**Background**

Panel builders put a small plug-in relay between each control signal and its load. Cabinets hold long rows of them. The relays wear out, but the wiring should stay. We need a slim DIN rail socket for one such relay, sold empty. We mould plastics and stamp metal strip.

**Goals**

- Take a relay of 28 x 5 x 15 mm with a 24 V DC, 170 mW coil and one changeover contact. Its five pins stand in a row with gaps of 3.78, 11.34, 5.04 and 5.04 mm; they are 0.5 mm thick and 3.5 mm long.
- Work from any control signal of 24 to 230 V AC or DC, 10% either way, and show when the relay is driven.
- Carry 10 A at 250 V AC in the load circuit.
- Connect five wires of 0.14 to 2.5 mm² (up to 2.3 mm across), stripped 9 mm. Stiff or ferruled ends go in without a tool and hold against 50 N (IEC 60999-1).
- Release wires with a 0.4 x 2.0 mm screwdriver, pressed with up to 40 N. Let a 1.5 mm probe test each connection.
- Hold the relay against shaking. Free it with one finger, at 20 N or less, raising it by 3 mm.

**Constraints**

- 500,000 a year.
- Pitch 6.4 mm, to suit existing bridge combs, whose sprung teeth need 0.7 mm slots.
- At most 100 mm long, and 95 mm above the rail in any position.
- Clips on 35 mm top-hat rails (IEC 60715) with lips 1 or 1.5 mm thick, and comes off with a screwdriver.
- Air of -40 to 60 °C, in a closed row with every relay on; IP20.
- 6 kV impulse between input, load and rail.
- Assembly from one side in one fixture. Mould steel between walls stays near 1 mm or thicker.

The designer's answer:

**What the brief fixes**

The pitch of 6.4 mm governs everything. With 0.7 mm side walls, 5.0 mm is left inside. The relay is 5 mm thick, so any wall beside it thins to 0.6 mm for a bay 5.2 mm wide. The main loads are 50 N on a wire, 40 N on a wire release, 20 N on the relay release and 10 A in the load path. A 6 kV impulse asks for 5.5 mm of air.

**Fitting five wires and a relay into one slice**

1. **The terminals stand on steps, two at one end and three at the other.** Insulated wires need pockets 4.2 mm wide, and two side by side would take 8.4 mm of the 5.0 available. Each step is 7.7 mm further in and 19.3 mm higher. The relay stands upright between the two towers.

2. **Wires enter at 35° below the horizontal.** With level entries the screwdriver would have to come in through the cable duct beside the row. The slant lets wire and tool come from the front.

3. **The body is a deep tray with a thin cover.** Two equal halves would put a seam through every wire funnel and split the seats of the springs and bars. The tray seats the parts, and the cover closes it and keeps them down. At the funnels the tray takes the full width, because otherwise only 0.6 to 0.7 mm of it would stand in front of the pocket.

**Gripping a wire without loading the plastic**

4. **A bent steel spring presses the wire on a copper flange, and its foot hooks under a tab of the same copper bar.** A spring propped on the housing would press on warm polyamide for years, and creep would take its force. Here the force closes in metal.

5. **The spring's free leg stands at 64° to the wire.** A pull tips it further into the copper. The strip is 301 stainless, 0.32 mm thick. I estimate that it folds at about 62 N.

6. **The wire stops 14.8 mm in.** The insulation pocket is 5.2 mm deep, which leaves 9.6 mm for the 9 mm stripped end. The spring's edge meets the empty flange 11.1 mm in and swings to about 13.2 mm on the thickest wire, where 5.2 + 9 - 13.2 = 1.0 mm of copper still passes it.

7. **A pusher beside each wire opens the clamp.** A screwdriver drives it in by 2.5 mm and its round tip slides down the leg. It is glass-filled PBT, which keeps its size in damp air. A tapered hole above it, 1.6 mm at its inner end, takes the probe.

**Carrying 10 A, and keeping it from the input**

8. **Each load terminal has one copper bar, 0.8 mm thick, from the clamp to below its relay pin.** Its lead is 3.5 mm wide. The tightest place is a short neck by the clamp, 2.1 x 0.8 = 1.7 mm², so 10 A makes about 6 A/mm² there. Each bar also has a 0.7 mm fork for the bridge comb.

9. **A lyre of phosphor bronze on each bar grips the pin.** Its leaves stand 0.1 mm apart, so a 0.5 mm pin spreads each by 0.2 mm, for an estimated 6 N. The weak coil current needs only a flat fork on the board.

10. **Ribs stand between all circuits.** The board's lower edge is 6.2 mm above the rail. The nearest load bar runs only 1.7 mm from the board's sloping edge, so the board's copper has to stay 3.8 mm back from that edge.

**One input for 24 to 230 V**

11. **The board rectifies the signal and chops it down to the coil's voltage.** A linear dropper is simpler, but the coil draws 0.17 W / 24 V = 7.1 mA, and at 230 V the dropper would burn 7.1 mA x 206 V = 1.5 W in a 6.4 mm slice.

**Getting the relay out of a closed row**

12. **A lever lifts the relay.** Neighbours cover its sides and its top is nearly level with the tower, so fingers have no grip. The lever tilts outward by 20° and raises an ejector by 3.4 mm. The finger works about 21 mm from the pivot and the toe 9.3 mm, so 20 N becomes 20 x 21 / 9.3 = 45 N. The three lyres resist with about 6 leaves x 6 N x 0.3 = 11 N, and the coil forks and the lever's own sprung finger add to that.

13. **The same lever holds the relay and shows its state.** Its tab reaches 3.4 mm over the bay, 0.4 mm above the relay, and a sprung finger keeps it shut. It is clear polycarbonate and stands over the board's LED, so its crown glows.

**Holding the rail with the housing itself**

14. **The latch is moulded on the housing.** A separate slider and spring would be two more pieces to fit. A beam hangs on three blades 0.8 mm thick and shifts 1.7 mm, enough for a nose that reaches 1.45 mm behind a centred rail's lip.

15. **The blades run up into slots in the body.** The shortest is then 13.2 mm long and strains by 3 x 0.8 x 1.7 / 13.2² = 2.3%. Ending at the body's underside it would be about 8.1 mm long, at 6%. The slots are 2.7 mm wide, which leaves 0.95 mm of mould steel on each side of a blade. The last blade stands 1.0 mm from the latch's stop; 0.3 mm nearer, the steel between them would thin to 0.7 mm.

**Making the pieces**

- **Housing and cover:** injection-moulded flame-retardant PA6. The housing's mould opens across the width, with one slide for the parallel entries of each end. The spring posts are solid and 2.1 mm thick, so their 4.12 mm nests leave a ring of (4.12 - 2.1) / 2 = 1.0 mm of mould steel. Posts of 2.7 mm, hollow for pegs of the cover, would leave 0.7 mm. The cover's windows let mould pins form its snap barbs.
- **Lever:** injection-moulded polycarbonate from polished halves, gated away from the light's way in.
- **Ejector and pushers:** injection-moulded PBT with 30% glass, the moulds parting in the middle of the piece.
- **Clamp springs:** stamped and formed across the grain, the loop last.
- **Bars and contacts:** stamped and tinned; all but the flat coil forks are also bent. Copper for the bars, phosphor bronze for the contacts.
- **Board:** 0.8 mm FR4, made in panels.
- **Bought:** fusible resistors, surge suppressors, rectifier, converter parts and LED.

**Assembly, with the housing's open side up**

1. Solder the input bars and coil forks to the tested board; weld the lyres to the load bars.
2. Lay in the load bars, then the board.
3. Fit the five pushers.
4. Squeeze the five springs and set them over their posts, feet under the tabs.
5. Fit ejector and lever together.
6. Press on the cover until its eleven arms snap in.
7. Test switching and insulation.

**Check against the brief**

- **Pitch 6.4 mm and comb slots 0.7 mm:** met in nominal size. The body is itself 6.4 mm wide, so its moulding tolerance and swelling in damp air must be added up along a row, and the width trimmed to suit.
- **Length 100 mm:** met, 89.3 mm.
- **Height 95 mm:** met, 81 mm shut and about 83 mm with the lever open.
- **Both rails:** met in size; hook and nose have a step for each lip. The latch's life is to be tested. A pocket in the beam's outer end takes the screwdriver for removal; the force it needs is to be measured.
- **Relay size:** met, the bay is 28.3 x 5.2 mm with 15.4 mm under the tab.
- **Relay raised 3 mm at 20 N:** 3.4 mm at the ejector. It pushes left of the relay's middle, so the load end may lag; to be tested.
- **Relay held against shaking:** to be tested.
- **Wire pull 50 N:** to be tested. The estimate of 62 N leaves a modest margin.
- **Wires up to 2.3 mm across, with and without the tool:** to be tested. The clamp opens by about 2.3 mm, with nothing to spare, and the spring is then close to its elastic limit. Only about 1 mm of the thickest wire passes the spring's edge. The spring's loop has 0.6 mm of play round its post, and any shift inward takes from the opening. At the other end of the range, the spring closes right onto the flange, but its hold on 0.14 mm² also needs a pull test.
- **Screwdriver 0.4 x 2.0 mm:** met, the pusher's groove is 0.5 mm wide at its bottom and the hole 2.6 mm wide.
- **40 N on a pusher:** to be tested. Its nose overlaps each stop by only 0.4 mm. The slim spring posts, held at one end, must bear the spring's push in the same test.
- **Probe 1.5 mm:** met, 1.6 mm hole.
- **10 A:** to be tested for temperature rise.
- **24 to 230 V:** to be tested. At 21.6 V DC with a hot coil I expect only 1.5% to spare.
- **Signal light:** to be tested for brightness.
- **6 kV:** rail distance met, 6.2 mm. Input to load depends on the board layout and is to be tested.
- **IP20:** met; the widest way to live metal is about 4.5 x 4.4 mm.
- **60 °C in a closed row, all on:** missed on estimate at 253 V. The wall beside the converter reaches 104 to 121 °C, and I allow PA6 100 °C. Before release, housing and cover need a costlier flame-retardant plastic, rated for lasting heat above 121 °C, in place of PA6, with the latch blades and snap arms worked out anew for it, and the board needs parts that bear more than the wall's heat. A heat run with the purchased compound must then show that relay and lever stay within their own limits as well. The model doesn't have these changes yet: it still shows housing and cover in PA6, with latch blades and snap arms worked out for it.
- **-40 °C:** to be tested, above all on the rail latch.
- **Assembled from one side:** met, everything enters the housing through its open side.
- **500,000 a year:** not shown yet; mould cavities and cycle times have to be worked out.
- **Mould steel near 1 mm:** met, with 1.0 mm round the spring posts, 1.0 mm between the last blade and the stop, and 0.95 mm in the blades' slots. Between the corners of latch nose and rail seat it narrows to 0.8 mm, but only at a point.

design.py (build123d, millimetres) builds the pieces and their assembly, and ends with product, the parts list, where each made piece names the folder of its shop programs. Its other words: bodies: what moves as one, the first standing still; joins: how the copies of a body hold; joints: a tree, each at 0 in the pose drawn; holds_by: the pair that keeps a setting, or hand, or load; flexible: thin and springy; stops: copies that meet at the end of a range; loops: pins that close a linkage; followers: pushed along until they touch; springs: their two ends; order: each copy with the way it comes from, and how far; show: about six seconds of the product at work; stands: false if it is held, hung or bolted down; mounted: what a wall, door or bench holds; along: threaded on before the wire is fixed; limbs: a latch, tab or flap that bends as part of its piece; yearly: how many are made in a year; spec: the ratings, loads, sizes and flows of such a product; tools: tool points with their payload.

FILE: design.py
"""Slim DIN rail relay socket: 24-230 V input, one changeover circuit, five push-in terminals."""
from functools import cache
from math import cos, radians, sin, tan

from build123d import *


# Outlines are lists of (x, z), or (x, z, radius) where the corner is rounded.
WIDTH, SKIN, WALL, DRAFT, PLAY, SEAM = 6.4, 0.7, 0.8, 0.6, 0.2, 0.15
FRONT, BACK = -WIDTH / 2, WIDTH / 2
RIM, FLOOR = FRONT + SKIN, BACK - SKIN  # inner faces of cover and housing
BELLY, LEDGE = 12, 22.9
FLANK = [(42.2, BELLY, 4.5), (43.5, LEDGE, 0.3)]
GATE, BACK_GATE, GATE_D, GATE_DEPTH = (1.2, 38), (0, 37), 4.4, 0.25

# Foot for the top-hat rails of IEC 60715, TH35-7.5 and TH35-15: hook and latch nose have a step for each lip, 1 and 1.5 thick
SEAT, EDGE, RECESS, LIP_STEP = 6.8, 17.7, 35.5, 0.35
UNDER, UNDER_THICK, HEEL_X = SEAT - 1, SEAT - 1.6, EDGE - RECESS
SOLE = [(-15.4, BELLY), (-14.7, 11.3, 0.5), (-18.4, 7), (-18.4, 6.35), (HEEL_X, 6.2), (HEEL_X, SEAT),
        (13.2, SEAT), (15.2, 9.6), (15.8, 11.4, 0.5), (EDGE, BELLY)]
SEAT_NIB = [(12, SEAT), (15.8, SEAT, 0.4), (15.6, 7.7, 0.5), (13.6, 8.2)]  # bears on the rail's lip over the hook
LATCH_STOP = [(-18.4, 6.35), (-18.8, 6.35), (-19.1, 5.2, 0.2), (-19.75, 5.2, 0.3), (-19.35, 7.3, 0.5), (-16.4, 8.7)]  # the nose meets it after 1.7
HOOK_WEB = [(18, 6.6), (16.9, 7.6, 0.5), (16.9, BELLY + 0.4), (18, BELLY + 0.4)]  # stiffens the hook's neck against a pull on the wires
HOOK_ROOT, HOOK_PEG = [(17.3, 26.1), (17.3, BELLY + 0.5), (19.4, BELLY + 0.5), (22.5, 22.5)], (18.7, 14.5)  # ribs and a boss carry it on inside
HOOK = [(EDGE, BELLY), (EDGE, UNDER - 0.05), (EDGE - LIP_STEP + 0.1, UNDER - 0.12), (EDGE - LIP_STEP, UNDER_THICK), (14.6, 5, 0.5),
        (14.6, 0.4, 0.6), (16, 0.4, 0.6), (15.6, 2), (15.6, 3.7, 0.5), (19, 4.8, 0.3), (19, 7.2, 0.5), (18.5, 8.2, 0.5), (19.7, BELLY)]
LATCH_NOSE = [(-16.05, 3.6, 2), (-16.05, 5, 0.2), (-16.65, 5), (-16.7, 5.6), (-17.15, UNDER), (-17.7, 4.2, 0.5)]  # its top is a wedge that stays sprung under the lip
BEAM = [(-43.8, 0, 1.8), (-18.2, 0, 2), *LATCH_NOSE, (-21.1, 4.2), (-21.3, 3.3), (-39, 3.3), (-39, 4), (-43.8, 4, 0.9)]
PRY_POCKET = [(-42.4, 4.5), (-42.4, 1.5, 0.3), (-40.6, 1.5, 0.3), (-40, 4.5)]
BEAM_POCKET = [(-39.3, 0.7, 0.7), (-18.7, 0.7, 1), (-17.3, 3, 0.3), (-20.6, 3), (-21.4, 2.5), (-39.3, 2.5, 0.7)]
# The latch beam hangs on three blades; the last stands back for mould steel beside the stop
BLADES, BLADE_FOOT, BLADE_T, BLADE_LEAN = (-39, -27.6, -21.6), 3, 0.8, 11
BLADE_ROOT, BLADE_SLOT = 17, 2.7

# Terminals stand on steps. Sizes are those of the lowest on the right; u runs in along the wire, v up its face.
CORNER, STEP_X, STEP_Z, SLANT = (41.3, 41.7), 7.7, 19.3, 35
INPUTS, OUTPUTS = [(-1, 0), (-1, 1)], [(1, 0), (1, 1), (1, 2)]  # (side, step) of A2, A1 and 12, 11, 14
TERMINALS = INPUTS + OUTPUTS


def polar(centre, radius, angle):
    return centre[0] + radius * cos(radians(angle)), centre[1] + radius * sin(radians(angle))


def uv(u, v, *radius):
    return *polar(polar(CORNER, -u, SLANT), v, SLANT + 90), *radius


def on(terminal, points):
    side, step = terminal
    return [(side * (x - step * STEP_X), z + step * STEP_Z, *radius) for x, z, *radius in points]


def box(x0, x1, z0, z1):
    return [(x0, z0), (x1, z0), (x1, z1), (x0, z1)]


def slanted(points):
    return [uv(*p) for p in points]


def each(points):
    return [on(t, points) for t in TERMINALS]


def spots(point):
    return [p for p, in each([point])]


NOTCH_X, NOTCH_TOP = 39.2, 26.4
NOSE = [(NOTCH_X, LEDGE, 0.5), (NOTCH_X, NOTCH_TOP), (41.2, NOTCH_TOP), uv(0, -7.1, 5), (*CORNER, 0.6)]
SHIELD = [(-1, -2.9), (5.3, -2.9, 0.6), (5.3, -6.9, 1), (1.5, -10.1), (-1, -10.1)]  # the funnel's cheek
BLOCK, FUNNEL, CLAMP_V, WIRE_STOP = 4.1, 6.9, -7.1, 14.8  # IEC 60999-1: to 2.5 mm2, stripped 9
ENTRY = [(-1, -7.5, -3, 0.25, 4.4), (5.2, -8.45, -4.18, 0.3, 4.2), (FUNNEL + 0.1, CLAMP_V + 0.1, -4.52, 0.1, 3)]  # mouth, end of the insulation's pocket, throat: u, v from and to, y, width
PROBE_LOW, PROBE_D = 0.5, 1.6
FLARE = tan(radians(11))  # the holes' roofs open toward slides at 45 degrees
CHANNEL_LOW, CHANNEL_HIGH, SHOULDER, STROKE = -2.7, -0.4, 1.5, 2.5
RAIL_V, RAIL_T = -3.7, 0.6  # rails carry the pusher's nose to the end of its stroke
SLIDE_V, SLIDE_END, KEEL = -2.85, 5.4, tan(radians(9.5))  # its shoulders lie on a floor with a sloping groove for its keel
HEAD = [(2.4, -1), (1.8, CHANNEL_HIGH)]  # the pusher's stepped head: width, and how far up in v
PUSHER_W, NOSE_W, PUSHER_HEEL, PROUD, TIP_R = 4.7, 4.2, 8.5, 0.2, 0.3
CHAMBER_X, CHAMBER_LOW, CHAMBER_WALL = 30.9, 27.8, 1.2
LIP, LIP_H = [(31.2, 41.55), (39.2, 41.15), (39.2, 40.4), (39, 40.25), (31.2, 40.65)], 1.7  # the cover laps the seam over each spring: 3 of creepage
LIP_ROOM = [(31.1, 41.6), (39.3, 41.18), (39.3, 40.35), (38, 39.45), (31.1, 39.45)]

# Clamp spring: its foot hooks under a tab of the current bar, so that the wire's force closes in metal
LOOP, LOOP_R, KNEE_R, SPRING_T, TIP_CHAMFER = (5.7, 0.15), 1.8, 1.45, 0.32, 0.45  # radii in the middle of the strip
FOOT_W, LOOP_W, SPRING_W, LOOP_POST_D = 1.2, 4.6, 3.2, 2.1
KNEE_W, TAPER = 2.4, 1  # foot and knee are narrow, so that heel and neck bend with the loop
HEEL_ANGLE, NECK_ANGLE, LEG_ANGLE, NECK = 38, 12, 64, 3  # angles to the wire; the steep leg bites, and drives the pusher back
TAB_U, TAB_V = (12.2, 13.7), -2.2
FOOT_END, CHEEK_Y = (14.2, TAB_V - SPRING_T / 2), -SPRING_W / 2 - 0.1
HEEL_TOP = polar(LOOP, LOOP_R + KNEE_R, 90 - HEEL_ANGLE)
HEEL = (HEEL_TOP[1] - FOOT_END[1] - KNEE_R) / sin(radians(HEEL_ANGLE))
KNEE = polar(polar(LOOP, LOOP_R + KNEE_R, 270 - NECK_ANGLE), NECK, -NECK_ANGLE)
LEG_TOP = polar(KNEE, KNEE_R - SPRING_T / 2, 90 - LEG_ANGLE)
LEG = (LEG_TOP[1] - CLAMP_V) / sin(radians(LEG_ANGLE))
SPRING = [(FOOT_END[0] - polar(HEEL_TOP, HEEL, -HEEL_ANGLE)[0], FOOT_W, -HEEL_ANGLE, KNEE_R),
          (HEEL, LOOP_W, 180 + HEEL_ANGLE - NECK_ANGLE, LOOP_R), (NECK, KNEE_W, NECK_ANGLE - LEG_ANGLE, KNEE_R),
          (TAPER, SPRING_W, 0, 0), (LEG - TAPER - TIP_CHAMFER, SPRING_W, 0, 0), (TIP_CHAMFER, SPRING_W - 2 * TIP_CHAMFER, 0, 0)]
TIP_START = polar(LEG_TOP, -TIP_R, 90 - LEG_ANGLE)  # the pusher's round tip rests on the leg
PUSHER_TIP = polar(TIP_START, (TIP_START[1] - RAIL_V - 0.1 - TIP_R) / sin(radians(LEG_ANGLE)), -LEG_ANGLE)

# Bay for a slim print relay, 28 x 5 x 15, with its row of five pins
BAY_LEFT, BAY_RIGHT, BAY, BAY_BACK, BAY_WALL, BAY_LIP, TOWER_TOP = -14, 14.3, 65.4, 67.4, 1, 13.3, 80.8
BAY_ROOM, BAY_W, BAY_TOP = box(BAY_LEFT, BAY_RIGHT, BAY, 82), 5.2, BAY + 15.4  # with play round the relay
PIN_GAPS, FIRST_PIN = [3.78, 11.34, 5.04, 5.04], -12.5
PINS = [FIRST_PIN + sum(PIN_GAPS[:n]) for n in range(5)]
PIN_HOLE, PIN_HOLE_Y = [(1.3, BAY + 0.3), (1.3, BAY), (0.6, BAY - 0.5), (0.6, BAY - BAY_WALL - 0.3)], 0.7
DIVIDERS = [x - PIN_GAPS[-1] / 2 for x in PINS[2:]]
TOWER_RECESSES = [(BAY, 69), (70.3, 73)]

# Current bars, pin contacts and board
BAR_T, BAR_R, BAR_W, BAR_TOP, FLANGE_U, FLANGE_Y, TAB_Y = 0.8, 0.7, 3.5, 56, (FUNNEL + PLAY, 13.5), -1.5, -1.3
FLANGE_R, FLANGE_END_R, NO_LOW = 0.5, 2, 52
BAR_Y, BEND_V, BAR_X, BAR_LOW = FLOOR - BAR_T, CLAMP_V + BAR_R, CHAMBER_X + 0.15, LEDGE + 0.1
BRIDGE_Z, BRIDGE_SLOT, BRIDGE_GAP = 24.25, 0.7, 1.2  # a rigid slot; the comb's tooth is the spring
BRIDGE_ROOT, BRIDGE_TIP, BRIDGE_LEAD = 34, 37.7, 0.6
CLIMBS = 20.35, 6.35  # of the NC and common bars
TAIL_X, TAIL_Z, TAIL_W, TAIL_Y, TAIL_HOLE = 26, 24.7, 1.2, -0.8, 1.7
CONTACT_T, CONTACT_W, CONTACT_L, CONTACT_Z, LAP = 0.4, 2.4, 10.5, 53.7, 3
# A load contact is a lyre; a pin 0.5 thick bends each of its leaves 0.2, for 6 N
LYRE_W, LYRE_Y, LYRE_BASE, LYRE_R, LYRE_GAP, LYRE_LEAN, LYRE_FLARE = 3.6, 0.5, 1.1, 1, 0.1, 18, 35
LEAF = ((LYRE_BASE - LYRE_GAP - CONTACT_T) / 2 + LYRE_R * (2 * cos(radians(LYRE_LEAN)) - 1)) / sin(radians(LYRE_LEAN))
LYRE = [(LYRE_BASE / 2, LYRE_W, 90 + LYRE_LEAN, LYRE_R), (LEAF, LYRE_W, -LYRE_LEAN - LYRE_FLARE, LYRE_R), (0.6, LYRE_W, 0, 0)]
BOARD_T, BOARD_Y = 0.8, BAR_Y - BAR_R
BOARD = [(-29.4, 18.5, 1), (-13, 18.5, 1), (-13, 13, 1), (14, 13, 1), (14, 27.8, 1), (-1.8, 43.6, 1),
         (-6.9, 43.6, 0.5), (-6.9, 60.4, 1), (-21.7, 60.4, 0.5), (-21.7, 41, 0.5), (-29.4, 41, 1)]
BOARD_POSTS, POST_D = [(-27.5, 20.5), (-10, 15.5), (12.7, 24), (-3.6, 39), (-20.2, 52)], 1.6
LED = (-19.35, 58.6)  # straight under the rib between the crown's two slots

# Lever and ejector
PIVOT, PIVOT_D, HUB_R, SWING = (-21.8, BAY), 3.6, 3.6, 20
TOWER_LEFT, TOWER_R, ROOF = -25.6, 13.9, LEDGE + 2 * STEP_Z
LEVER_W, CROWN_W, TAB_W, CROWN_GAP, CROWN_WEB = 4.4, 6, 4, 0.6, 1.5
CROWN = [(-25.7, 79.1), (-26.6, 85.6, 0.8), (-24.6, 85.6, 0.4), (-24.2, 84.6), (-22.3, 84.4, 0.5), (-22, 84),
         (-15.2, 84), (-15.2, 79.1)]
MARKER_SLOT = [(-22.7, 85), (-21.6, 83.4, 0.5), (-22, 82.3, 0.3), (-22.9, 82.3, 0.3), (-23.3, 83.3, 0.3),
               (-24.9, 83.3, 0.5), (-24.9, 81, 0.3), (-19.9, 81, 0.5), (-19.9, 85)]
MARKER_GROOVE = [(-18.7, 85), (-18.7, 81.8, 1), (-16.4, 81.8, 1), (-16, 85)]
TAB = [(-15.8, 84), (-12.3, 83.6, 0.7), (-14.3, 86.8, 0.5), (-14, 87.8, 0.4), (-12.7, 87.8, 0.6), (-11, 85, 2),
       (-10.5, 81.8, 0.7), (BAY_LEFT, BAY_TOP), (-15.8, BAY_TOP)]
TOE, TOE_D = (-12.5, 62.3), 2.6
SPUR, SPUR_ROOT = (-14.6, 66.2), -18.75  # the spur's top stops the open lever, the face above its root the shut one
FINGER_R, FINGER_T, DETENT_ANGLE = 12.9, 1.3, 58  # a sprung finger with a tooth
FINGER_ROOT, ROOT_R = -22, 0.45  # finger and crown blend into the column
TOOTH_R, CAM_R = 11.6, 12.1  # the tooth's steep flank keeps the lever shut, its flat one open
TOOTH = [polar(PIVOT, FINGER_R, 56), polar(PIVOT, 12.2, 53), polar(PIVOT, TOOTH_R, DETENT_ANGLE),
         (*polar(PIVOT, TOOTH_R, 59.5), 0.15), polar(PIVOT, FINGER_R, 64.5)]
CAM = [polar(PIVOT, 11.3, 58.15), (*polar(PIVOT, CAM_R, 61.5), 0.15), polar(PIVOT, CAM_R, 67), (*polar(PIVOT, CAM_R, 73.8), 0.15)]
EJECTOR_X, EJECTOR_LOW, EJECTOR_STEP, TONGUE_X = (-5.5, DIVIDERS[0] - WALL / 2 - SEAM), 45, 64.5, (-13.4, -7.8)
EJECTOR_WALL = 1
LIFT = (Vector(TOE) - Vector(PIVOT)).rotate(Axis.Z, SWING).Y + PIVOT[1] - TOE[1]
SIGHT = box(-4.6, -3, 56.5, 59.1)

# The cover's snap arms stand beside its windows: (middle, angle, length)
WINDOWS = [((-29, 13.8), 90, 2.1), ((30, 13.8), 90, 2.1), ((-0.5, 8.6), 90, 2.1), ((-16.8, 73.4), 180, 2.2),
           ((-40.9, 19.5), 0, 2.6), ((40.9, 19.5), 0, 2.6),
           *[(p, side * (SLANT - 90), 2) for p, (side, _) in zip(spots(uv(9.9, -9.8)), TERMINALS)]]
WINDOW_W = 1.4
DENT = [(8.3, -1.5, 0.4), (13.6, -3.4, 0.6), (13.8, -5.1, 0.5), (11.2, -4.9, 0.8), (10.9, -6.6, 0.4), (7.8, -6.6, 0.4)]
DENT_SLOPE = 5
ARM_T, BARB, WELL_W, CATCH_Y, LEDGE_Y = 0.8, 0.5, 2.7, 2, 1.9
PEGS, PEG_D, PEG_L = [PIVOT, (-16.7, 69.8), HOOK_PEG], 1.7, 2  # tie the cover to pivot, stop and hook


def point(p, y=0):
    return p[0], y, p[1]


def side_plane(y):
    return Plane.XZ.offset(-y)


def terminal_plane(terminal):
    """x is the terminal's u, z its v."""
    (x, z), (ux, uz), (vx, vz) = on(terminal, [CORNER, uv(1, 0), uv(0, 1)])
    return Plane((x, 0, z), x_dir=(ux - x, 0, uz - z), z_dir=(vx - x, 0, vz - z))


def profile(*outlines):
    with BuildSketch() as sketch:
        for points in outlines:
            turn = sum(a[0] * b[1] - a[1] * b[0] for a, b in zip(points, points[1:] + points[:1]))
            with BuildSketch():
                Polygon(*[p[:2] for p in points[::1 if turn > 0 else -1]], align=None)
                for x, z, radius in (p for p in points if len(p) == 3):
                    fillet(vertices().sort_by_distance((x, z))[0], radius)
    return sketch.sketch


def discs(centres, diameter):
    with BuildSketch() as sketch:
        with Locations(*centres):
            Circle(diameter / 2)
    return sketch.sketch


def bow(radius, start, end, thickness):
    """A round-ended arc about the lever's pivot."""
    with BuildSketch() as sketch:
        with BuildLine(mode=Mode.PRIVATE):
            arc = CenterArc(PIVOT, radius, start, end - start)
        SlotArc(arc, thickness)
    return sketch.sketch


def ribs(*paths):
    with BuildSketch() as sketch:
        for path in paths:
            with BuildLine():
                Polyline(*path)
                offset(amount=WALL / 2)
            make_face()
    return sketch.sketch


def at_windows(start, end, extra=0):
    """A rectangle at each window, from start to end across it and longer by extra."""
    with BuildSketch() as sketch:
        for middle, angle, length in WINDOWS:
            with Locations(polar(middle, (start + end - WINDOW_W) / 2, angle + 90)):
                Rectangle(length + extra, end - start, rotation=angle)
    return sketch.sketch


def drafted(sketch, start, *ends, angle=DRAFT):
    """A side view extruded from y = start to each end, narrowing as it goes."""
    solids = []
    for face in (side_plane(start) * sketch).faces():
        for end in ends:
            prism = Solid.extrude(face, (0, end - start, 0))
            walls = [f for f in prism.faces() if abs(f.normal_at().Y) < 0.5]
            solids.append(prism.draft(walls, Plane((0, start, 0), z_dir=(0, end - start, 0)), angle) if angle else prism)
    return solids


@cache
def side_wall(bay_edge):
    """The outline that housing and cover share."""
    right = FLANK + [p for t in OUTPUTS for p in on(t, NOSE)]
    left = on(INPUTS[0], FLANK) + [p for t in INPUTS for p in on(t, NOSE)]
    top = [(BAY_RIGHT, TOWER_TOP), (BAY_LIP, 78.2), (BAY_LIP, bay_edge), (BAY_LEFT, bay_edge), (BAY_LEFT, 76),
           (-16, 80), (TOWER_LEFT, 80), (TOWER_LEFT, ROOF)]
    with BuildSketch() as sketch:
        add(profile(SOLE + right + top + left[::-1]))
        with BuildSketch(mode=Mode.SUBTRACT):
            add(profile(box(TOWER_LEFT - 1, BAY_LEFT, 76.5, 81)))
            add(discs([PIVOT], 2 * TOWER_R), mode=Mode.SUBTRACT)
    return sketch.sketch


def blades(width, foot=BLADE_FOOT):
    lean = tan(radians(BLADE_LEAN))
    return profile(*[[(x + (z - BLADE_FOOT) * lean, z) for x, z in box(at - width / 2, at + width / 2, foot, BLADE_ROOT)]
                     for at in BLADES])


def tray():
    return side_wall(BAY_BACK) - blades(BLADE_SLOT, BELLY)


def shields():
    return profile(*each(slanted(SHIELD)))


def bridge_gaps(play=0):
    return profile(*each(box(NOTCH_X - WALL - 0.3 + play, NOTCH_X + PLAY - 2 * play,
                             BRIDGE_Z - BRIDGE_GAP / 2 + play, BRIDGE_Z + BRIDGE_GAP / 2 - play)))


def under_stop(x):
    """Height of the top of the lever's spur when the lever is open."""
    return PIVOT[1] + (SPUR[1] - PIVOT[1]) / cos(radians(SWING)) + (x - PIVOT[0]) * tan(radians(SWING))


def pusher_guides(start, *below):
    """Beside each spring: a rail and a stop for the pusher's nose."""
    stop = PUSHER_HEEL + STROKE
    guide = [(start, RAIL_V), (stop, RAIL_V), (stop, CHANNEL_LOW), (stop + WALL, CHANNEL_LOW), (stop + WALL, RAIL_V - RAIL_T), *below]
    return profile(*each(slanted(guide)))


def rooms():
    """What is hollow in the housing: everything inside its rim but the terminal blocks and ribs"""
    back = CLAMP_V - BAR_T - 0.05
    block = [(-1, 3.4), (6.4, 4.3), (6.4, CHANNEL_HIGH), (SHOULDER, CHANNEL_HIGH), (SHOULDER, SLIDE_V), (SLIDE_END, SLIDE_V),
             (SLIDE_END, RAIL_V), (FUNNEL, RAIL_V), (FUNNEL, back), (12.5, back), (12.5, back - WALL),
             (11.3, back - WALL), (11.3, -11.8), (9, -13), (-1, -10)]
    wall_x, shelf, under_bay = CHAMBER_X - CHAMBER_WALL / 2, LEDGE - WALL / 2, BAY - BAY_WALL
    chamber = box(CHAMBER_X - CHAMBER_WALL, CHAMBER_X, CHAMBER_LOW, LEDGE + STEP_Z)
    shut = SPUR_ROOT + 0.05
    lever_stop = [(BAY_LEFT, 73), (-14.9, 74.95), *CAM, (shut, 76.6), *[(x, under_stop(x), 0.3) for x in (shut, BAY_LEFT)]]
    with BuildSketch() as sketch:
        add(tray())
        offset(amount=-WALL, kind=Kind.INTERSECTION)
        add(profile(box(TOWER_LEFT - 1, 0, ROOF + 0.1, 82), box(0, BAY_RIGHT, BAY, 82)))
        add(bridge_gaps())
        add(profile(*each(slanted(block)), *each(chamber), lever_stop,
                    box(DIVIDERS[0] - WALL / 2, BAY_RIGHT, under_bay, BAY),
                    box(BAY_RIGHT, BAY_RIGHT + CHAMBER_WALL, under_bay, 82),
                    box(TOWER_LEFT - 1, STEP_X + CHAMBER_WALL - CHAMBER_X, ROOF - WALL, ROOF + 0.1),
                    box(BLADES[1] - 1, BLADES[1] + 1.2, BELLY, BLADE_ROOT + WALL),
                    [(17.3, 16.3), *HOOK_ROOT[1:3], (20.6, 16.3)]), mode=Mode.SUBTRACT)
        add(discs(spots(uv(*LOOP)), 2 * LOOP_R + SPRING_T + PLAY))  # the loop's nest takes a pull on the wire
        add(ribs(*each([(wall_x, shelf + STEP_Z), (NOTCH_X - STEP_X, shelf + STEP_Z)]),
                 [(DIVIDERS[0], under_bay), (DIVIDERS[0], 43.3), (20.9, shelf), (NOTCH_X, shelf)],
                 [(DIVIDERS[1], under_bay), (DIVIDERS[1], 48.5), (11.9, shelf + STEP_Z), (wall_x, shelf + STEP_Z)],
                 [(DIVIDERS[2], under_bay), (DIVIDERS[2], NO_LOW - 0.55), (wall_x - STEP_X, NO_LOW - 0.55)], HOOK_ROOT,
                 *[on(t, [(wall_x, shelf), (NOTCH_X, shelf)]) for t in INPUTS]), mode=Mode.SUBTRACT)
        add(at_windows(-WALL, WELL_W + WALL, 2 * WALL), mode=Mode.SUBTRACT)
    return sketch.sketch


def entries(terminal):
    """Wire funnel, pusher hole and probe hole of one terminal."""
    frame = terminal_plane(terminal)
    face = Plane(frame.origin, x_dir=frame.z_dir, z_dir=frame.x_dir)
    with BuildPart() as holes:
        for u, low, high, y, width in ENTRY:
            with BuildSketch(face.offset(u)), Locations(((low + high) / 2, y * face.y_dir.Y)):
                RectangleRounded(high - low, width, 0.6)
        loft(ruled=True)
        for width, top in HEAD:
            for u in (-1, SHOULDER + 0.1):
                with BuildSketch(face.offset(u)), Locations((CHANNEL_LOW, 0)):
                    Rectangle(top - CHANNEL_LOW + (SHOULDER - u) * FLARE, width + PLAY, align=(Align.MIN, Align.CENTER))
            loft(ruled=True)
        for u, height in ((-1, 1.2), (SLIDE_END + 0.1, 1)):
            with BuildSketch(face.offset(u)), Locations((CHANNEL_LOW - u * KEEL, 0)):
                Rectangle(height, HEAD[0][0] + PLAY, align=(Align.MIN, Align.CENTER))
        loft(ruled=True)
        for u in (-1, BLOCK + 0.2):
            with BuildSketch(face.offset(u)), Locations((PROBE_LOW, 0)):
                Circle((PROBE_D + (BLOCK - u) * FLARE) / 2, align=(Align.MIN, Align.CENTER))
        loft(ruled=True)
    return holes.part


def rear_pockets():
    """Room for the barbs, open to the back"""
    return drafted(at_windows(0, WELL_W), BACK, LEDGE_Y)


def make_housing():
    left, between = EJECTOR_X[0] - SEAM, (PINS[0] + PINS[1]) / 2
    funnels = [[(x + dx, z) for dx, z in PIN_HOLE] + [(x - dx, z) for dx, z in PIN_HOLE[::-1]] for x in PINS]
    with BuildPart() as housing:
        with BuildSketch(mode=Mode.PRIVATE) as foot:
            add([blades(BLADE_T), profile(HOOK, BEAM)])
            fillet([v for v in foot.vertices() if v.Y < UNDER_THICK and min(abs(v.X - x) for x in BLADES) < 1], 0.6)
        with BuildSketch(mode=Mode.PRIVATE) as body:
            add([tray(), profile(SEAT_NIB, LATCH_STOP, HOOK_WEB), foot.sketch])
            fillet(body.vertices().filter_by(lambda v: abs(v.Y - BLADE_ROOT) < 0.01), 0.4)
        add(drafted(body.sketch, RIM, BACK))
        add(drafted(foot.sketch - profile(box(-NOTCH_X, NOTCH_X, BELLY - PLAY, LEDGE)), RIM, FRONT))
        add(drafted(blades(BLADE_SLOT - 1, BELLY - PLAY), RIM, RIM + PLAY), mode=Mode.SUBTRACT)  # clear of the cover
        add(drafted(profile(PRY_POCKET), FRONT, BACK - WALL), mode=Mode.SUBTRACT)
        add(drafted(shields() & side_wall(BAY), RIM, FRONT))
        add(drafted(rooms(), RIM, FLOOR), mode=Mode.SUBTRACT)
        add(drafted(profile(*each(LIP_ROOM)), RIM, RIM + LIP_H + 0.1), mode=Mode.SUBTRACT)
        add(drafted(profile(BAY_ROOM), RIM, BAY_W / 2), mode=Mode.SUBTRACT)
        add(drafted(profile(*[box(BAY_RIGHT - 1, BAY_RIGHT + 0.35, *z) for z in TOWER_RECESSES]), RIM, 0.8), mode=Mode.SUBTRACT)
        # the pin holes open toward the cover, whose shelf is the front of the bay's floor
        add(drafted(profile(box(EJECTOR_X[1], BAY_RIGHT, BAY - BAY_WALL - 0.05, BAY + 1)), RIM, PIN_HOLE_Y), mode=Mode.SUBTRACT)
        # a dimple keeps the gate's scar under the face
        add(drafted(discs([BACK_GATE], GATE_D + 1), FLOOR, FLOOR - GATE_DEPTH, angle=45))
        add(drafted(discs([BACK_GATE], GATE_D), BACK, BACK - GATE_DEPTH, angle=45), mode=Mode.SUBTRACT)
        for face, web in ((FRONT, -WALL / 2), (BACK, WALL / 2)):
            add(drafted(profile(BEAM_POCKET), face, web), mode=Mode.SUBTRACT)
        # solid posts for the springs, a hollow one for the lever, and holes for the cover's pegs
        add(drafted(discs(spots(uv(*LOOP)), LOOP_POST_D), FLOOR, RIM + PLAY))
        add(drafted(discs([PIVOT], PIVOT_D), FLOOR, RIM))
        add(drafted(discs(PEGS, PEG_D + PLAY), RIM, FLOOR), mode=Mode.SUBTRACT)
        # guides and stops of the pushers, seats of the board
        add(drafted(pusher_guides(FUNNEL - 0.5, (FUNNEL - 0.5, RAIL_V - RAIL_T)), FLOOR, BAR_Y))
        add(drafted(discs(BOARD_POSTS, POST_D), FLOOR, BOARD_Y))
        # floor over the coil contacts
        add(drafted(profile(box(BAY_LEFT - 0.3, left - WALL, BAY - BAY_WALL, BAY),
                            box(left - WALL, left, EJECTOR_LOW, EJECTOR_STEP + PLAY)), FLOOR, PLAY))
        rests = [box(*x, EJECTOR_LOW - WALL, EJECTOR_LOW) for x in ((left - WALL, left + 1.3), (EJECTOR_X[1] - 1.2, DIVIDERS[0]))]  # clear of its gate
        add(drafted(profile(box(left - WALL, left, EJECTOR_LOW, TOE[1] - 3), *rests), FLOOR, RIM))
        add(drafted(profile(box(PINS[0] - 1, PINS[1] + 1, CONTACT_Z - WALL, CONTACT_Z),
                            box(between - SKIN / 2, between + SKIN / 2, CONTACT_Z, BAY - PLAY)), FLOOR, BOARD_Y + 0.1))
        add(drafted(profile(*funnels), 0, FLOOR), mode=Mode.SUBTRACT)
        # wells with a ledge for the cover's barbs
        add(drafted(at_windows(0, WELL_W), RIM, LEDGE_Y - WALL), mode=Mode.SUBTRACT)
        add(drafted(at_windows(WINDOW_W - 0.1, WELL_W - 0.05, -0.2), LEDGE_Y - WALL, LEDGE_Y), mode=Mode.SUBTRACT)
        add(rear_pockets(), mode=Mode.SUBTRACT)
        add([entries(t) for t in TERMINALS], mode=Mode.SUBTRACT)
    return housing.part


def wire_ramps(y, grow):
    """The sloping dents in the cover that steer each wire under its spring."""
    ramps = []
    for points in each(slanted(DENT)):
        with BuildPart() as ramp:
            with BuildSketch(side_plane(y)):
                add(profile(points))
                if grow:
                    offset(amount=grow)
            extrude(amount=-1)
            split(bisect_by=Plane((0, y, points[0][1]), z_dir=(0, -1, -tan(radians(DENT_SLOPE)))))
        ramps.append(ramp.part)
    return ramps


def snap_arms():
    return at_windows(WINDOW_W - BARB, WINDOW_W + ARM_T, -0.6)


def make_cover():
    wire_stop = [uv(WIRE_STOP, -8, 0.4), uv(WIRE_STOP, -4.3), (BAR_X, 29.7), (BAR_X, 26.6, 0.4)]
    with BuildPart() as cover:
        with BuildSketch(mode=Mode.PRIVATE) as outline:
            add(side_wall(BAY - PLAY))
            with BuildSketch(mode=Mode.SUBTRACT):
                add(shields())
                offset(amount=SEAM)
        add(drafted(outline.sketch, RIM, FRONT))
        add(wire_ramps(RIM, SKIN))
        add(wire_ramps(FRONT, 0), mode=Mode.SUBTRACT)
        add(drafted(discs([GATE], GATE_D + 1), RIM, RIM + GATE_DEPTH, angle=45))  # keeps the wall even under the dimple
        add(drafted(discs([GATE], GATE_D), FRONT, FRONT + GATE_DEPTH, angle=45), mode=Mode.SUBTRACT)
        add(drafted(profile(BAY_ROOM), RIM, -BAY_W / 2, angle=0), mode=Mode.SUBTRACT)
        # wire stops, pegs, and pads that keep bars, springs and board down
        add(drafted(profile(*each(wire_stop)), RIM, BAR_Y - 0.1))
        add(drafted(discs(PEGS, PEG_D), RIM, RIM + PEG_L, angle=2))
        add(drafted(discs([(x, CONTACT_Z) for x in PINS[2:]], POST_D), RIM, BAR_Y - 0.1))
        add(drafted(discs(BOARD_POSTS, POST_D), RIM, BOARD_Y - BOARD_T - 0.1))
        add(drafted(bridge_gaps(0.1), RIM, 0.3))
        # cheeks that shut the clamps' open side, and lips over the springs
        add(drafted(pusher_guides(FUNNEL + PLAY, (WIRE_STOP + 0.3, RAIL_V - RAIL_T), (WIRE_STOP + 0.3, -7.5), (FUNNEL + PLAY, -7.5)), RIM, CHEEK_Y))
        add(drafted(profile(*each(LIP)) - discs(spots(uv(*LOOP)), 2 * LOOP_R + SPRING_T + 0.1), RIM, RIM + LIP_H))
        add(drafted(profile(box(EJECTOR_X[1] + PLAY, BAY_RIGHT - 0.1, BAY - BAY_WALL, BAY)), RIM, PIN_HOLE_Y - 0.1))
        # snap arms
        add(drafted(snap_arms(), RIM, BACK - PLAY))
        tips = cover.edges().group_by(Axis.Y)[-1]
        chamfer([min(tips, key=lambda e: (e.center() - Vector(x, BACK, z)).length) for (x, z), *_ in WINDOWS], BARB)
        add(drafted(at_windows(0, WINDOW_W), FRONT, CATCH_Y) + drafted(profile(SIGHT), FRONT, RIM), mode=Mode.SUBTRACT)
    return cover.part


def make_lever():
    """The column is solid: the LED's light rises from its flat heel, beside the pivot, to the crown's rib. The tab lies over the relay."""
    left, heel = PIVOT[0] - HUB_R, PIVOT[1] - HUB_R
    column = [(left, heel, HUB_R), (-15.5, heel), (SPUR[0], 64, 3), (*SPUR, 0.4), (SPUR_ROOT, SPUR[1], 0.5),
              (SPUR_ROOT, 74.8, 0.2), (FINGER_ROOT, 74.8, 0.8), (FINGER_ROOT, 80.4), (left, 80.4)]  # its round heel stays above the roof
    arm = [(-18, heel), (-14.9, heel), polar(TOE, TOE_D / 2, -90 - SWING), polar(TOE, TOE_D / 2, 90),
           (-13.6, 63.45, 1.2), (-15.2, 65.5), (-18, 65.5)]
    crown = profile(CROWN) - discs([PIVOT], 2 * (TOWER_R + CROWN_GAP))
    with BuildPart() as lever:
        with BuildSketch(mode=Mode.PRIVATE) as stem:
            add([profile(column), bow(FINGER_R, DETENT_ANGLE, 97, FINGER_T), crown])
            fillet(stem.vertices().filter_by(lambda v: abs(v.X - FINGER_ROOT) < 0.01).sort_by(Axis.Y)[1:4], ROOT_R)
        for sketch in (stem.sketch, profile(TOOTH)):
            add(drafted(sketch, 0, -LEVER_W / 2, LEVER_W / 2))
        add(drafted(profile(arm) + discs([TOE], TOE_D), 0, -LEVER_W / 2))
        add(drafted(crown, 0, -CROWN_W / 2, CROWN_W / 2))
        add(drafted(profile(TAB), 0, -TAB_W / 2, TAB_W / 2))
        add(drafted(profile(MARKER_SLOT), -CROWN_W / 2, CROWN_W / 2 - CROWN_WEB), mode=Mode.SUBTRACT)
        add(drafted(profile(MARKER_GROOVE), CROWN_W / 2, CROWN_WEB - CROWN_W / 2), mode=Mode.SUBTRACT)
        with Locations(side_plane(0)), Locations(PIVOT):
            Hole((PIVOT_D + PLAY) / 2)
    return lever.part


def make_ejector():
    (left, right), (tip, root), half, wall = EJECTOR_X, TONGUE_X, FLOOR - PLAY, EJECTOR_WALL
    low, high, end = TOE[1] - TOE_D / 2 - PLAY, TOE[1] + TOE_D / 2, TOE[0] + TOE_D / 2 + 0.7
    tongue = [(tip, BAY), (root, BAY), (root, EJECTOR_STEP), (left + 0.5, EJECTOR_STEP), (left + 0.5, low - 1),
              (tip, low - 1), (tip, low), (end, low, 1.2), (end, high, 1.2), (tip, high)]
    with BuildPart() as ejector:
        add(drafted(profile(box(left, right, EJECTOR_LOW, BAY)), 0, -half, half))
        add(drafted(profile(box(left - 1, -2.1, EJECTOR_STEP, BAY + 1)), -half, 0), mode=Mode.SUBTRACT)
        add(drafted(profile(tongue), 0, -half))  # its fork takes the lever's toe
        add(drafted(profile(box(left + wall, right - wall, EJECTOR_LOW + wall, EJECTOR_STEP - wall)), half, wall - half), mode=Mode.SUBTRACT)
        add(drafted(profile(box(-4.6, -3.3, 55.5, 58.8)), -half, wall - half), mode=Mode.SUBTRACT)
    return ejector.part


def make_pusher():
    low, high, middle = CHANNEL_LOW + 0.1, CHANNEL_HIGH - 0.1, (CHANNEL_LOW + CHANNEL_HIGH) / 2
    under = [(0.8, low), (SHOULDER, SLIDE_V + 0.05), (SLIDE_END - STROKE + 0.1, SLIDE_V + 0.05), (6, RAIL_V + 0.1)]
    tip = [polar(PUSHER_TIP, TIP_R, angle) for angle in (-90, 60)]
    back = [(7.6, -2.6), (5.5, -2.05), (1.7, -2.05, 1.5), (0.9, high)]  # passes under the spring's loop
    groove = [(-PROUD, middle + 0.45), (0.3, middle + 0.25), (0.3, middle - 0.25), (-PROUD, middle - 0.45)]  # for a 0.4 x 2 blade
    with BuildPart() as pusher:
        with BuildSketch(mode=Mode.PRIVATE) as stem:
            add(profile([(-PROUD, low, 0.2), *under, *tip, *back, (-PROUD, high, 0.2), *groove]))
            add(discs([PUSHER_TIP], 2 * TIP_R))
        for width, top in HEAD:
            add(drafted(stem.sketch & profile(box(-1, WIRE_STOP, CLAMP_V, top - 0.1)), 0, -width / 2, width / 2))
        # shoulders that guide it and stop it both ways
        for width, start, end, sole in ((PUSHER_W, SHOULDER + 0.05, 6, SLIDE_V + 0.05), (NOSE_W, SLIDE_END + PLAY, PUSHER_HEEL, RAIL_V)):
            add(drafted(stem.sketch & profile(box(start, end, sole, 0)), 0, -width / 2, width / 2))
    return pusher.part


def formed_strip(at, heading, thickness, runs):
    """Each run is a length, the width at its end, and the angle and radius of the bend that follows."""
    width = runs[0][1]
    with BuildPart() as strip:
        for length, end_width, turn, radius in runs:
            along, normal = (point(polar((0, 0), 1, heading + angle)) for angle in (0, 90))
            with BuildSketch(Plane(point(at), along, normal)):
                Polygon((0, width / 2), (0, -width / 2), (length, -end_width / 2), (length, end_width / 2), align=None)
            extrude(amount=thickness / 2, both=True)
            at, width, side = polar(at, length, heading), end_width, 1 if turn > 0 else -1
            if turn:
                centre = polar(at, side * radius, heading + 90)
                with BuildSketch(Plane(point(at), normal, along)):
                    Rectangle(thickness, width)
                revolve(axis=Axis(point(centre), (0, -side, 0)), revolution_arc=abs(turn))
                heading += turn
                at = polar(centre, side * radius, heading - 90)
    return strip.part


def make_clamp_spring():
    return formed_strip(FOOT_END, 180, SPRING_T, SPRING)


def bar_outline(terminal, lead):
    """Clamp plate and bridge fork of a terminal; the lead runs out from their inner edge and back."""
    (start, end), low, high = FLANGE_U, BRIDGE_Z - BRIDGE_SLOT / 2, BRIDGE_Z + BRIDGE_SLOT / 2
    top, mouth, flare = 2 * BRIDGE_Z - BAR_LOW, BRIDGE_TIP - BRIDGE_LEAD, BRIDGE_LEAD / 3
    fork = [(BRIDGE_TIP, BAR_LOW, 0.4), (BRIDGE_TIP, low - flare), (mouth, low), (BRIDGE_ROOT, low, 0.3),
            (BRIDGE_ROOT, high, 0.3), (mouth, high), (BRIDGE_TIP, high + flare), (BRIDGE_TIP, top, 0.4), (35.3, top, 0.4)]
    edge, root = RAIL_V - RAIL_T - SEAM, TAB_V - BAR_R
    plate = slanted([(end + 0.7, BEND_V + 0.35, 0.3), (end, BEND_V + 0.35, 0.3), (end, BEND_V), (start, BEND_V), (start, edge, 0.4),
                     (TAB_U[0], edge, 0.4), (TAB_U[0], root), (TAB_U[1], root), (TAB_U[1], root - 0.4, 0.3)])
    return on(terminal, fork + plate + [(BAR_X, 30.5, 0.4)]) + lead


def output_outline(step):
    """The lead climbs at 45 degrees to its relay pin; that of the top step goes down to it."""
    x, low, pin = BAR_X - step * STEP_X, BAR_LOW + step * STEP_Z, PINS[2 + step]
    left, right = pin - BAR_W / 2, pin + BAR_W / 2
    if step == 2:
        lead = [(x, NO_LOW + BAR_W, 0.4), (right, NO_LOW + BAR_W, 0.4), (right, BAR_TOP), (left, BAR_TOP), (left, NO_LOW, 0.4),
                (x + BAR_W, NO_LOW, 2), (x + BAR_W, low, 0.4)]
    else:
        climb, mitre = CLIMBS[step], BAR_W * tan(radians(22.5))
        lead = [(x, low + BAR_W, 0.4), (left + climb + mitre, low + BAR_W, 1), (right, low + climb + mitre, 1),
                (right, BAR_TOP), (left, BAR_TOP), (left, low + climb, 1), (left + climb, low, 1)]
    return bar_outline(OUTPUTS[step], lead)


TAIL_BEND = TAIL_X + BAR_T / 2 + BAR_R
INPUT_OUTLINE = bar_outline(INPUTS[0], on(INPUTS[0], [
    (BAR_X, TAIL_Z + TAIL_W / 2, 0.4), (TAIL_BEND, TAIL_Z + TAIL_W / 2), (TAIL_BEND, TAIL_Z - TAIL_W / 2),
    (BAR_X, TAIL_Z - TAIL_W / 2, 0.4), (BAR_X, BAR_LOW, 0.4)]))
TAILS = spots((TAIL_X, TAIL_Z))[:2]


def cage(terminal):
    """The clamp flange and, facing it, the tab for the spring's foot."""
    clamp = [uv(FLANGE_U[0], BEND_V, FLANGE_R), uv(FLANGE_U[1], BEND_V, FLANGE_END_R)]
    tab = [uv(u, TAB_V - BAR_R, FLANGE_R) for u in TAB_U[::-1]]
    return [(on(terminal, root)[::-terminal[0]], y) for root, y in ((clamp, FLANGE_Y), (tab, TAB_Y))]


def output_flanges(step):
    """The cage, and the seat of the load contact."""
    return cage(OUTPUTS[step]) + [([(PINS[2 + step] + side * BAR_W / 2, BAR_TOP, FLANGE_R) for side in (1, -1)], TAB_Y)]


INPUT_FLANGES = cage(INPUTS[0]) + [([(-TAIL_BEND, TAIL_Z + side * TAIL_W / 2, FLANGE_R) for side in (-1, 1)], TAIL_Y)]


def current_bar(outline, flanges):
    """A plate on the housing's floor. A flange is its root (plate on the left; the radii are its free corners') and the y of its edge."""
    with BuildPart() as bar:
        with BuildSketch(side_plane(FLOOR)):
            add(profile(outline))
        extrude(amount=BAR_T)
        for root, y in flanges:
            a, b = (Vector(x, FLOOR, z) for x, z, _ in root)
            outer = BAR_R + BAR_T
            with BuildSketch(Plane(b, x_dir=(a - b).cross(Vector(0, 1, 0)), z_dir=a - b)):
                add(profile([(-0.2, 0), (outer, 0, outer), (outer, FLOOR - y), (BAR_R, FLOOR - y), (BAR_R, BAR_T, BAR_R), (-0.2, BAR_T)]))
            extrude(amount=(a - b).length)
            for corner, (*_, radius) in zip((a, b), root):
                ends = bar.edges().filter_by_position(Axis.Y, y - 0.01, y + 0.01).filter_by(lambda e: abs(e.length - BAR_T) < 0.001)
                fillet(ends.sort_by_distance(corner)[0], radius)
    return bar.part


def make_input_bar():
    return current_bar(INPUT_OUTLINE, INPUT_FLANGES)


def make_nc_bar():
    return current_bar(output_outline(0), output_flanges(0))


def make_common_bar():
    return current_bar(output_outline(1), output_flanges(1))


def make_no_bar():
    return current_bar(output_outline(2), output_flanges(2))


def fork_outline():
    """A fork with a throat of 0.32 for a relay pin 0.5 thick"""
    edge = CONTACT_W / 2
    half = [(edge, 0, 0.3), (edge, CONTACT_L, 0.25), (0.6, CONTACT_L, 0.25), (0.16, 9.5, 0.3), (0.16, 9, 0.3), (0.4, 8.4, 0.3), (0.4, 3.3, 0.35)]
    return half + [(-x, *rest) for x, *rest in half[::-1]]


def make_coil_contact():
    with BuildPart() as contact:
        with BuildSketch():
            add(profile(fork_outline()))
        extrude(amount=CONTACT_T)
    return contact.part


def make_load_contact():
    with BuildPart() as contact:
        add(formed_strip((0, CONTACT_T / 2), 0, CONTACT_T, LYRE))
        mirror(about=Plane.YZ)
    return contact.part


def make_circuit_board():
    with BuildPart() as board:
        with BuildSketch():
            add(profile(BOARD))
        extrude(amount=BOARD_T)
        with Locations(*TAILS):
            Hole(TAIL_HOLE / 2)
    return board.part


if __name__ == "__main__":
    pusher, spring, input_bar = make_pusher(), make_clamp_spring(), make_input_bar()
    coil_contact, load_contact = make_coil_contact(), make_load_contact()
    assembly = Compound(children=[
        Location() * make_housing(),  # Housing-1
        Location() * make_cover(),  # Cover-1
        Location() * make_lever(),  # Lever-1
        Location() * make_ejector(),  # Ejector-1
        *[Location(terminal_plane(t)) * pusher for t in TERMINALS],  # Pusher
        *[Location(terminal_plane(t)) * spring for t in TERMINALS],  # Clamp spring
        *[Location((step * STEP_X, 0, step * STEP_Z)) * input_bar for _, step in INPUTS],  # Input bar
        Location() * make_nc_bar(),  # NC bar-1
        Location() * make_common_bar(),  # Common bar-1
        Location() * make_no_bar(),  # NO bar-1
        *[Location((x, BOARD_Y + CONTACT_T, CONTACT_Z), (90, 0, 0)) * coil_contact for x in PINS[:2]],  # Coil contact
        *[Location((x, LYRE_Y, BAR_TOP + BAR_R + BAR_T)) * load_contact for x in PINS[2:]],  # Load contact
        Location((0, BOARD_Y, 0), (90, 0, 0)) * make_circuit_board(),  # Circuit board-1
    ])


NUMBERED = list(enumerate(TERMINALS, 1))
SIDEWAYS = {"from": [0, -1, 0], "travel": 10}
product = {
    "name": "DIN rail relay socket",
    "yearly": 500000,
    "pieces": {
        "Housing": {"folder": "housing", "material": "PA6 V0", "finish": "#2e2e30 plastic"},
        "Cover": {"folder": "cover", "material": "PA6 V0", "finish": "#2e2e30 plastic"},
        "Lever": {"folder": "lever", "material": "PC V0", "finish": "clear"},
        "Ejector": {"folder": "ejector", "material": "PBT-GF30 V0", "finish": "#8c8d90 plastic"},
        "Pusher": {"folder": "pusher", "material": "PBT-GF30 V0", "finish": "#f58238 plastic"},
        "Clamp spring": {"folder": "clamp_spring", "material": "stainless spring steel 301", "finish": "stainless steel", "flexible": True},
        "Input bar": {"folder": "input_bar", "material": "copper ETP", "finish": "tin"},
        "NC bar": {"folder": "nc_bar", "material": "copper ETP", "finish": "tin"},
        "Common bar": {"folder": "common_bar", "material": "copper ETP", "finish": "tin"},
        "NO bar": {"folder": "no_bar", "material": "copper ETP", "finish": "tin"},
        "Coil contact": {"folder": "coil_contact", "material": "phosphor bronze", "finish": "tin"},
        "Load contact": {"folder": "load_contact", "material": "phosphor bronze", "finish": "tin"},
        "Circuit board": {"folder": "circuit_board", "material": "FR4", "finish": "green plastic"},
    },
    "bodies": {"frame": ["Housing-1"], "lever": ["Lever-1"], "ejector": ["Ejector-1"],
               **{f"pusher {n}": [f"Pusher-{n}"] for n, _ in NUMBERED}},
    "joins": [["Cover-1", "Housing-1", "snap"],
              *[[f"{piece}-{n}", "Circuit board-1", "solder"] for piece in ("Input bar", "Coil contact") for n in (1, 2)],
              *[[f"Load contact-{n}", f"{bar} bar-1", "weld"] for n, bar in enumerate(("NC", "Common", "NO"), 1)]],
    "joints": [{"name": "lever", "type": "hinge", "on": "frame", "moves": "lever", "at": point(PIVOT), "axis": [0, -1, 0],
                "range": [0, SWING], "holds_by": ["Lever-1", "Housing-1"]},  # its sprung finger, at either end of the cam
               {"name": "ejector", "type": "slide", "on": "frame", "moves": "ejector", "at": [sum(EJECTOR_X) / 2, 0, BAY],
                "axis": [0, 0, 1], "range": [0, LIFT]},
               *[{"name": f"pusher {n}", "type": "slide", "on": "frame", "moves": f"pusher {n}",
                  "at": point(on(t, [uv(SHOULDER, -1.5)])[0]), "axis": list(terminal_plane(t).x_dir),
                  "range": [0, STROKE]} for n, t in NUMBERED]],
    "loops": [{"type": "slot", "between": ["ejector", "lever"], "at": point(TOE, -1), "axis": [0, 1, 0], "along": [1, 0, 0]}],
    "stops": [*[{"joint": "lever", "at": at, "between": ["Lever-1", "Housing-1"]} for at in (0, SWING)],
              *[{"joint": f"pusher {n}", "at": at, "between": [f"Pusher-{n}", "Housing-1"]} for n, _ in NUMBERED for at in (0, STROKE)]],
    "limbs": [{"name": "detent", "of": "Lever-1", "box": [[-21.6, -2.5, 75], [-14, 2.5, 79.05]], "at": [-21.6, 0, BAY + FINGER_R],
               "axis": [0, -1, 0], "range": [-1.5, 5]},
              # The beam shifts 1.7 on its three blades until the nose meets the stop
              {"name": "rail latch", "of": "Housing-1", "box": [[-45, -4, -1], [-15.5, 4, UNDER + 0.1]], "at": [-20, 0, 62],
               "axis": [0, 1, 0], "range": [0, 1.7]}],
    "followers": [{"joint": "detent", "between": ["Lever-1", "Housing-1"], "toward": -1}],
    "springs": [{"copy": f"Clamp spring-{n}", "from": ["frame", point(on(t, [uv(*FOOT_END)])[0])],
                 "to": [f"pusher {n}", point(on(t, [uv(*polar(PUSHER_TIP, TIP_R, 90 - LEG_ANGLE))])[0])]} for n, t in NUMBERED],
    "order": [{"put": ["Housing-1"]},
              *[step for n, bar in enumerate(("NC", "Common", "NO"), 1) for step in (
                  {"group": bar, "steps": [{"put": [f"{bar} bar-1"]}, {"put": [f"Load contact-{n}"], **SIDEWAYS}]},
                  {"put": [f"@{bar}"], **SIDEWAYS})],
              {"group": "input", "steps": [{"put": ["Circuit board-1"]},
                                           {"put": ["Input bar-1", "Input bar-2", "Coil contact-1", "Coil contact-2"], "from": [0, 1, 0], "travel": 10}]},
              {"put": ["@input"], **SIDEWAYS},
              *[{"put": [f"Pusher-{n}"], "path": [list(terminal_plane(t).x_dir * (STROKE - 0.1)), [0, -10, 0]]} for n, t in NUMBERED],
              {"put": [f"Clamp spring-{n}" for n, _ in NUMBERED], **SIDEWAYS},  # their legs are squeezed together as they go in
              {"group": "release", "steps": [{"put": ["Ejector-1"]}, {"put": ["Lever-1"], **SIDEWAYS}]},
              {"put": ["@release"], **SIDEWAYS},
              {"put": ["Cover-1"], **SIDEWAYS}],
    "show": [{"move": {"pusher 1": STROKE, "pusher 2": STROKE}, "seconds": 0.8}, {"move": {"pusher 1": 0, "pusher 2": 0}, "seconds": 0.6},
             {"light": True, "seconds": 1.2}, {"light": False, "seconds": 0.3},
             {"move": {"lever": SWING}, "seconds": 1.6}, {"move": {"lever": 0}, "seconds": 1.5}],
    "stands": False,
    "mounted": ["Housing-1"],
    # Volts and amps are the load circuit's, ka holds behind an outside 10 A fuse, and the input takes 24 to 230 V AC or DC
    "spec": {"size": [89.4, WIDTH, 87.8], "volts": 250, "amps": 10, "hz": 50, "ka": 1, "bil_kv": 6, "ip": 20, "grams": 24.5, "watts_lost": 0.8,
             "celsius": [-40, 60], "ambient": 60, "mates": [["Housing-1", "DIN foot"]],
             "swap": {"pull": [0, 0, 1], "grip": "Housing-1", "release": "rail latch", "live": False, "tools": True},
             "loads": [{"joint": "lever", "newtons": 20}, {"joint": "pusher 3", "newtons": 40}],
             "work": [{"drive": "lever", "by": "finger", "out": "ejector", "travel": 3, "newtons": 20}]},
}
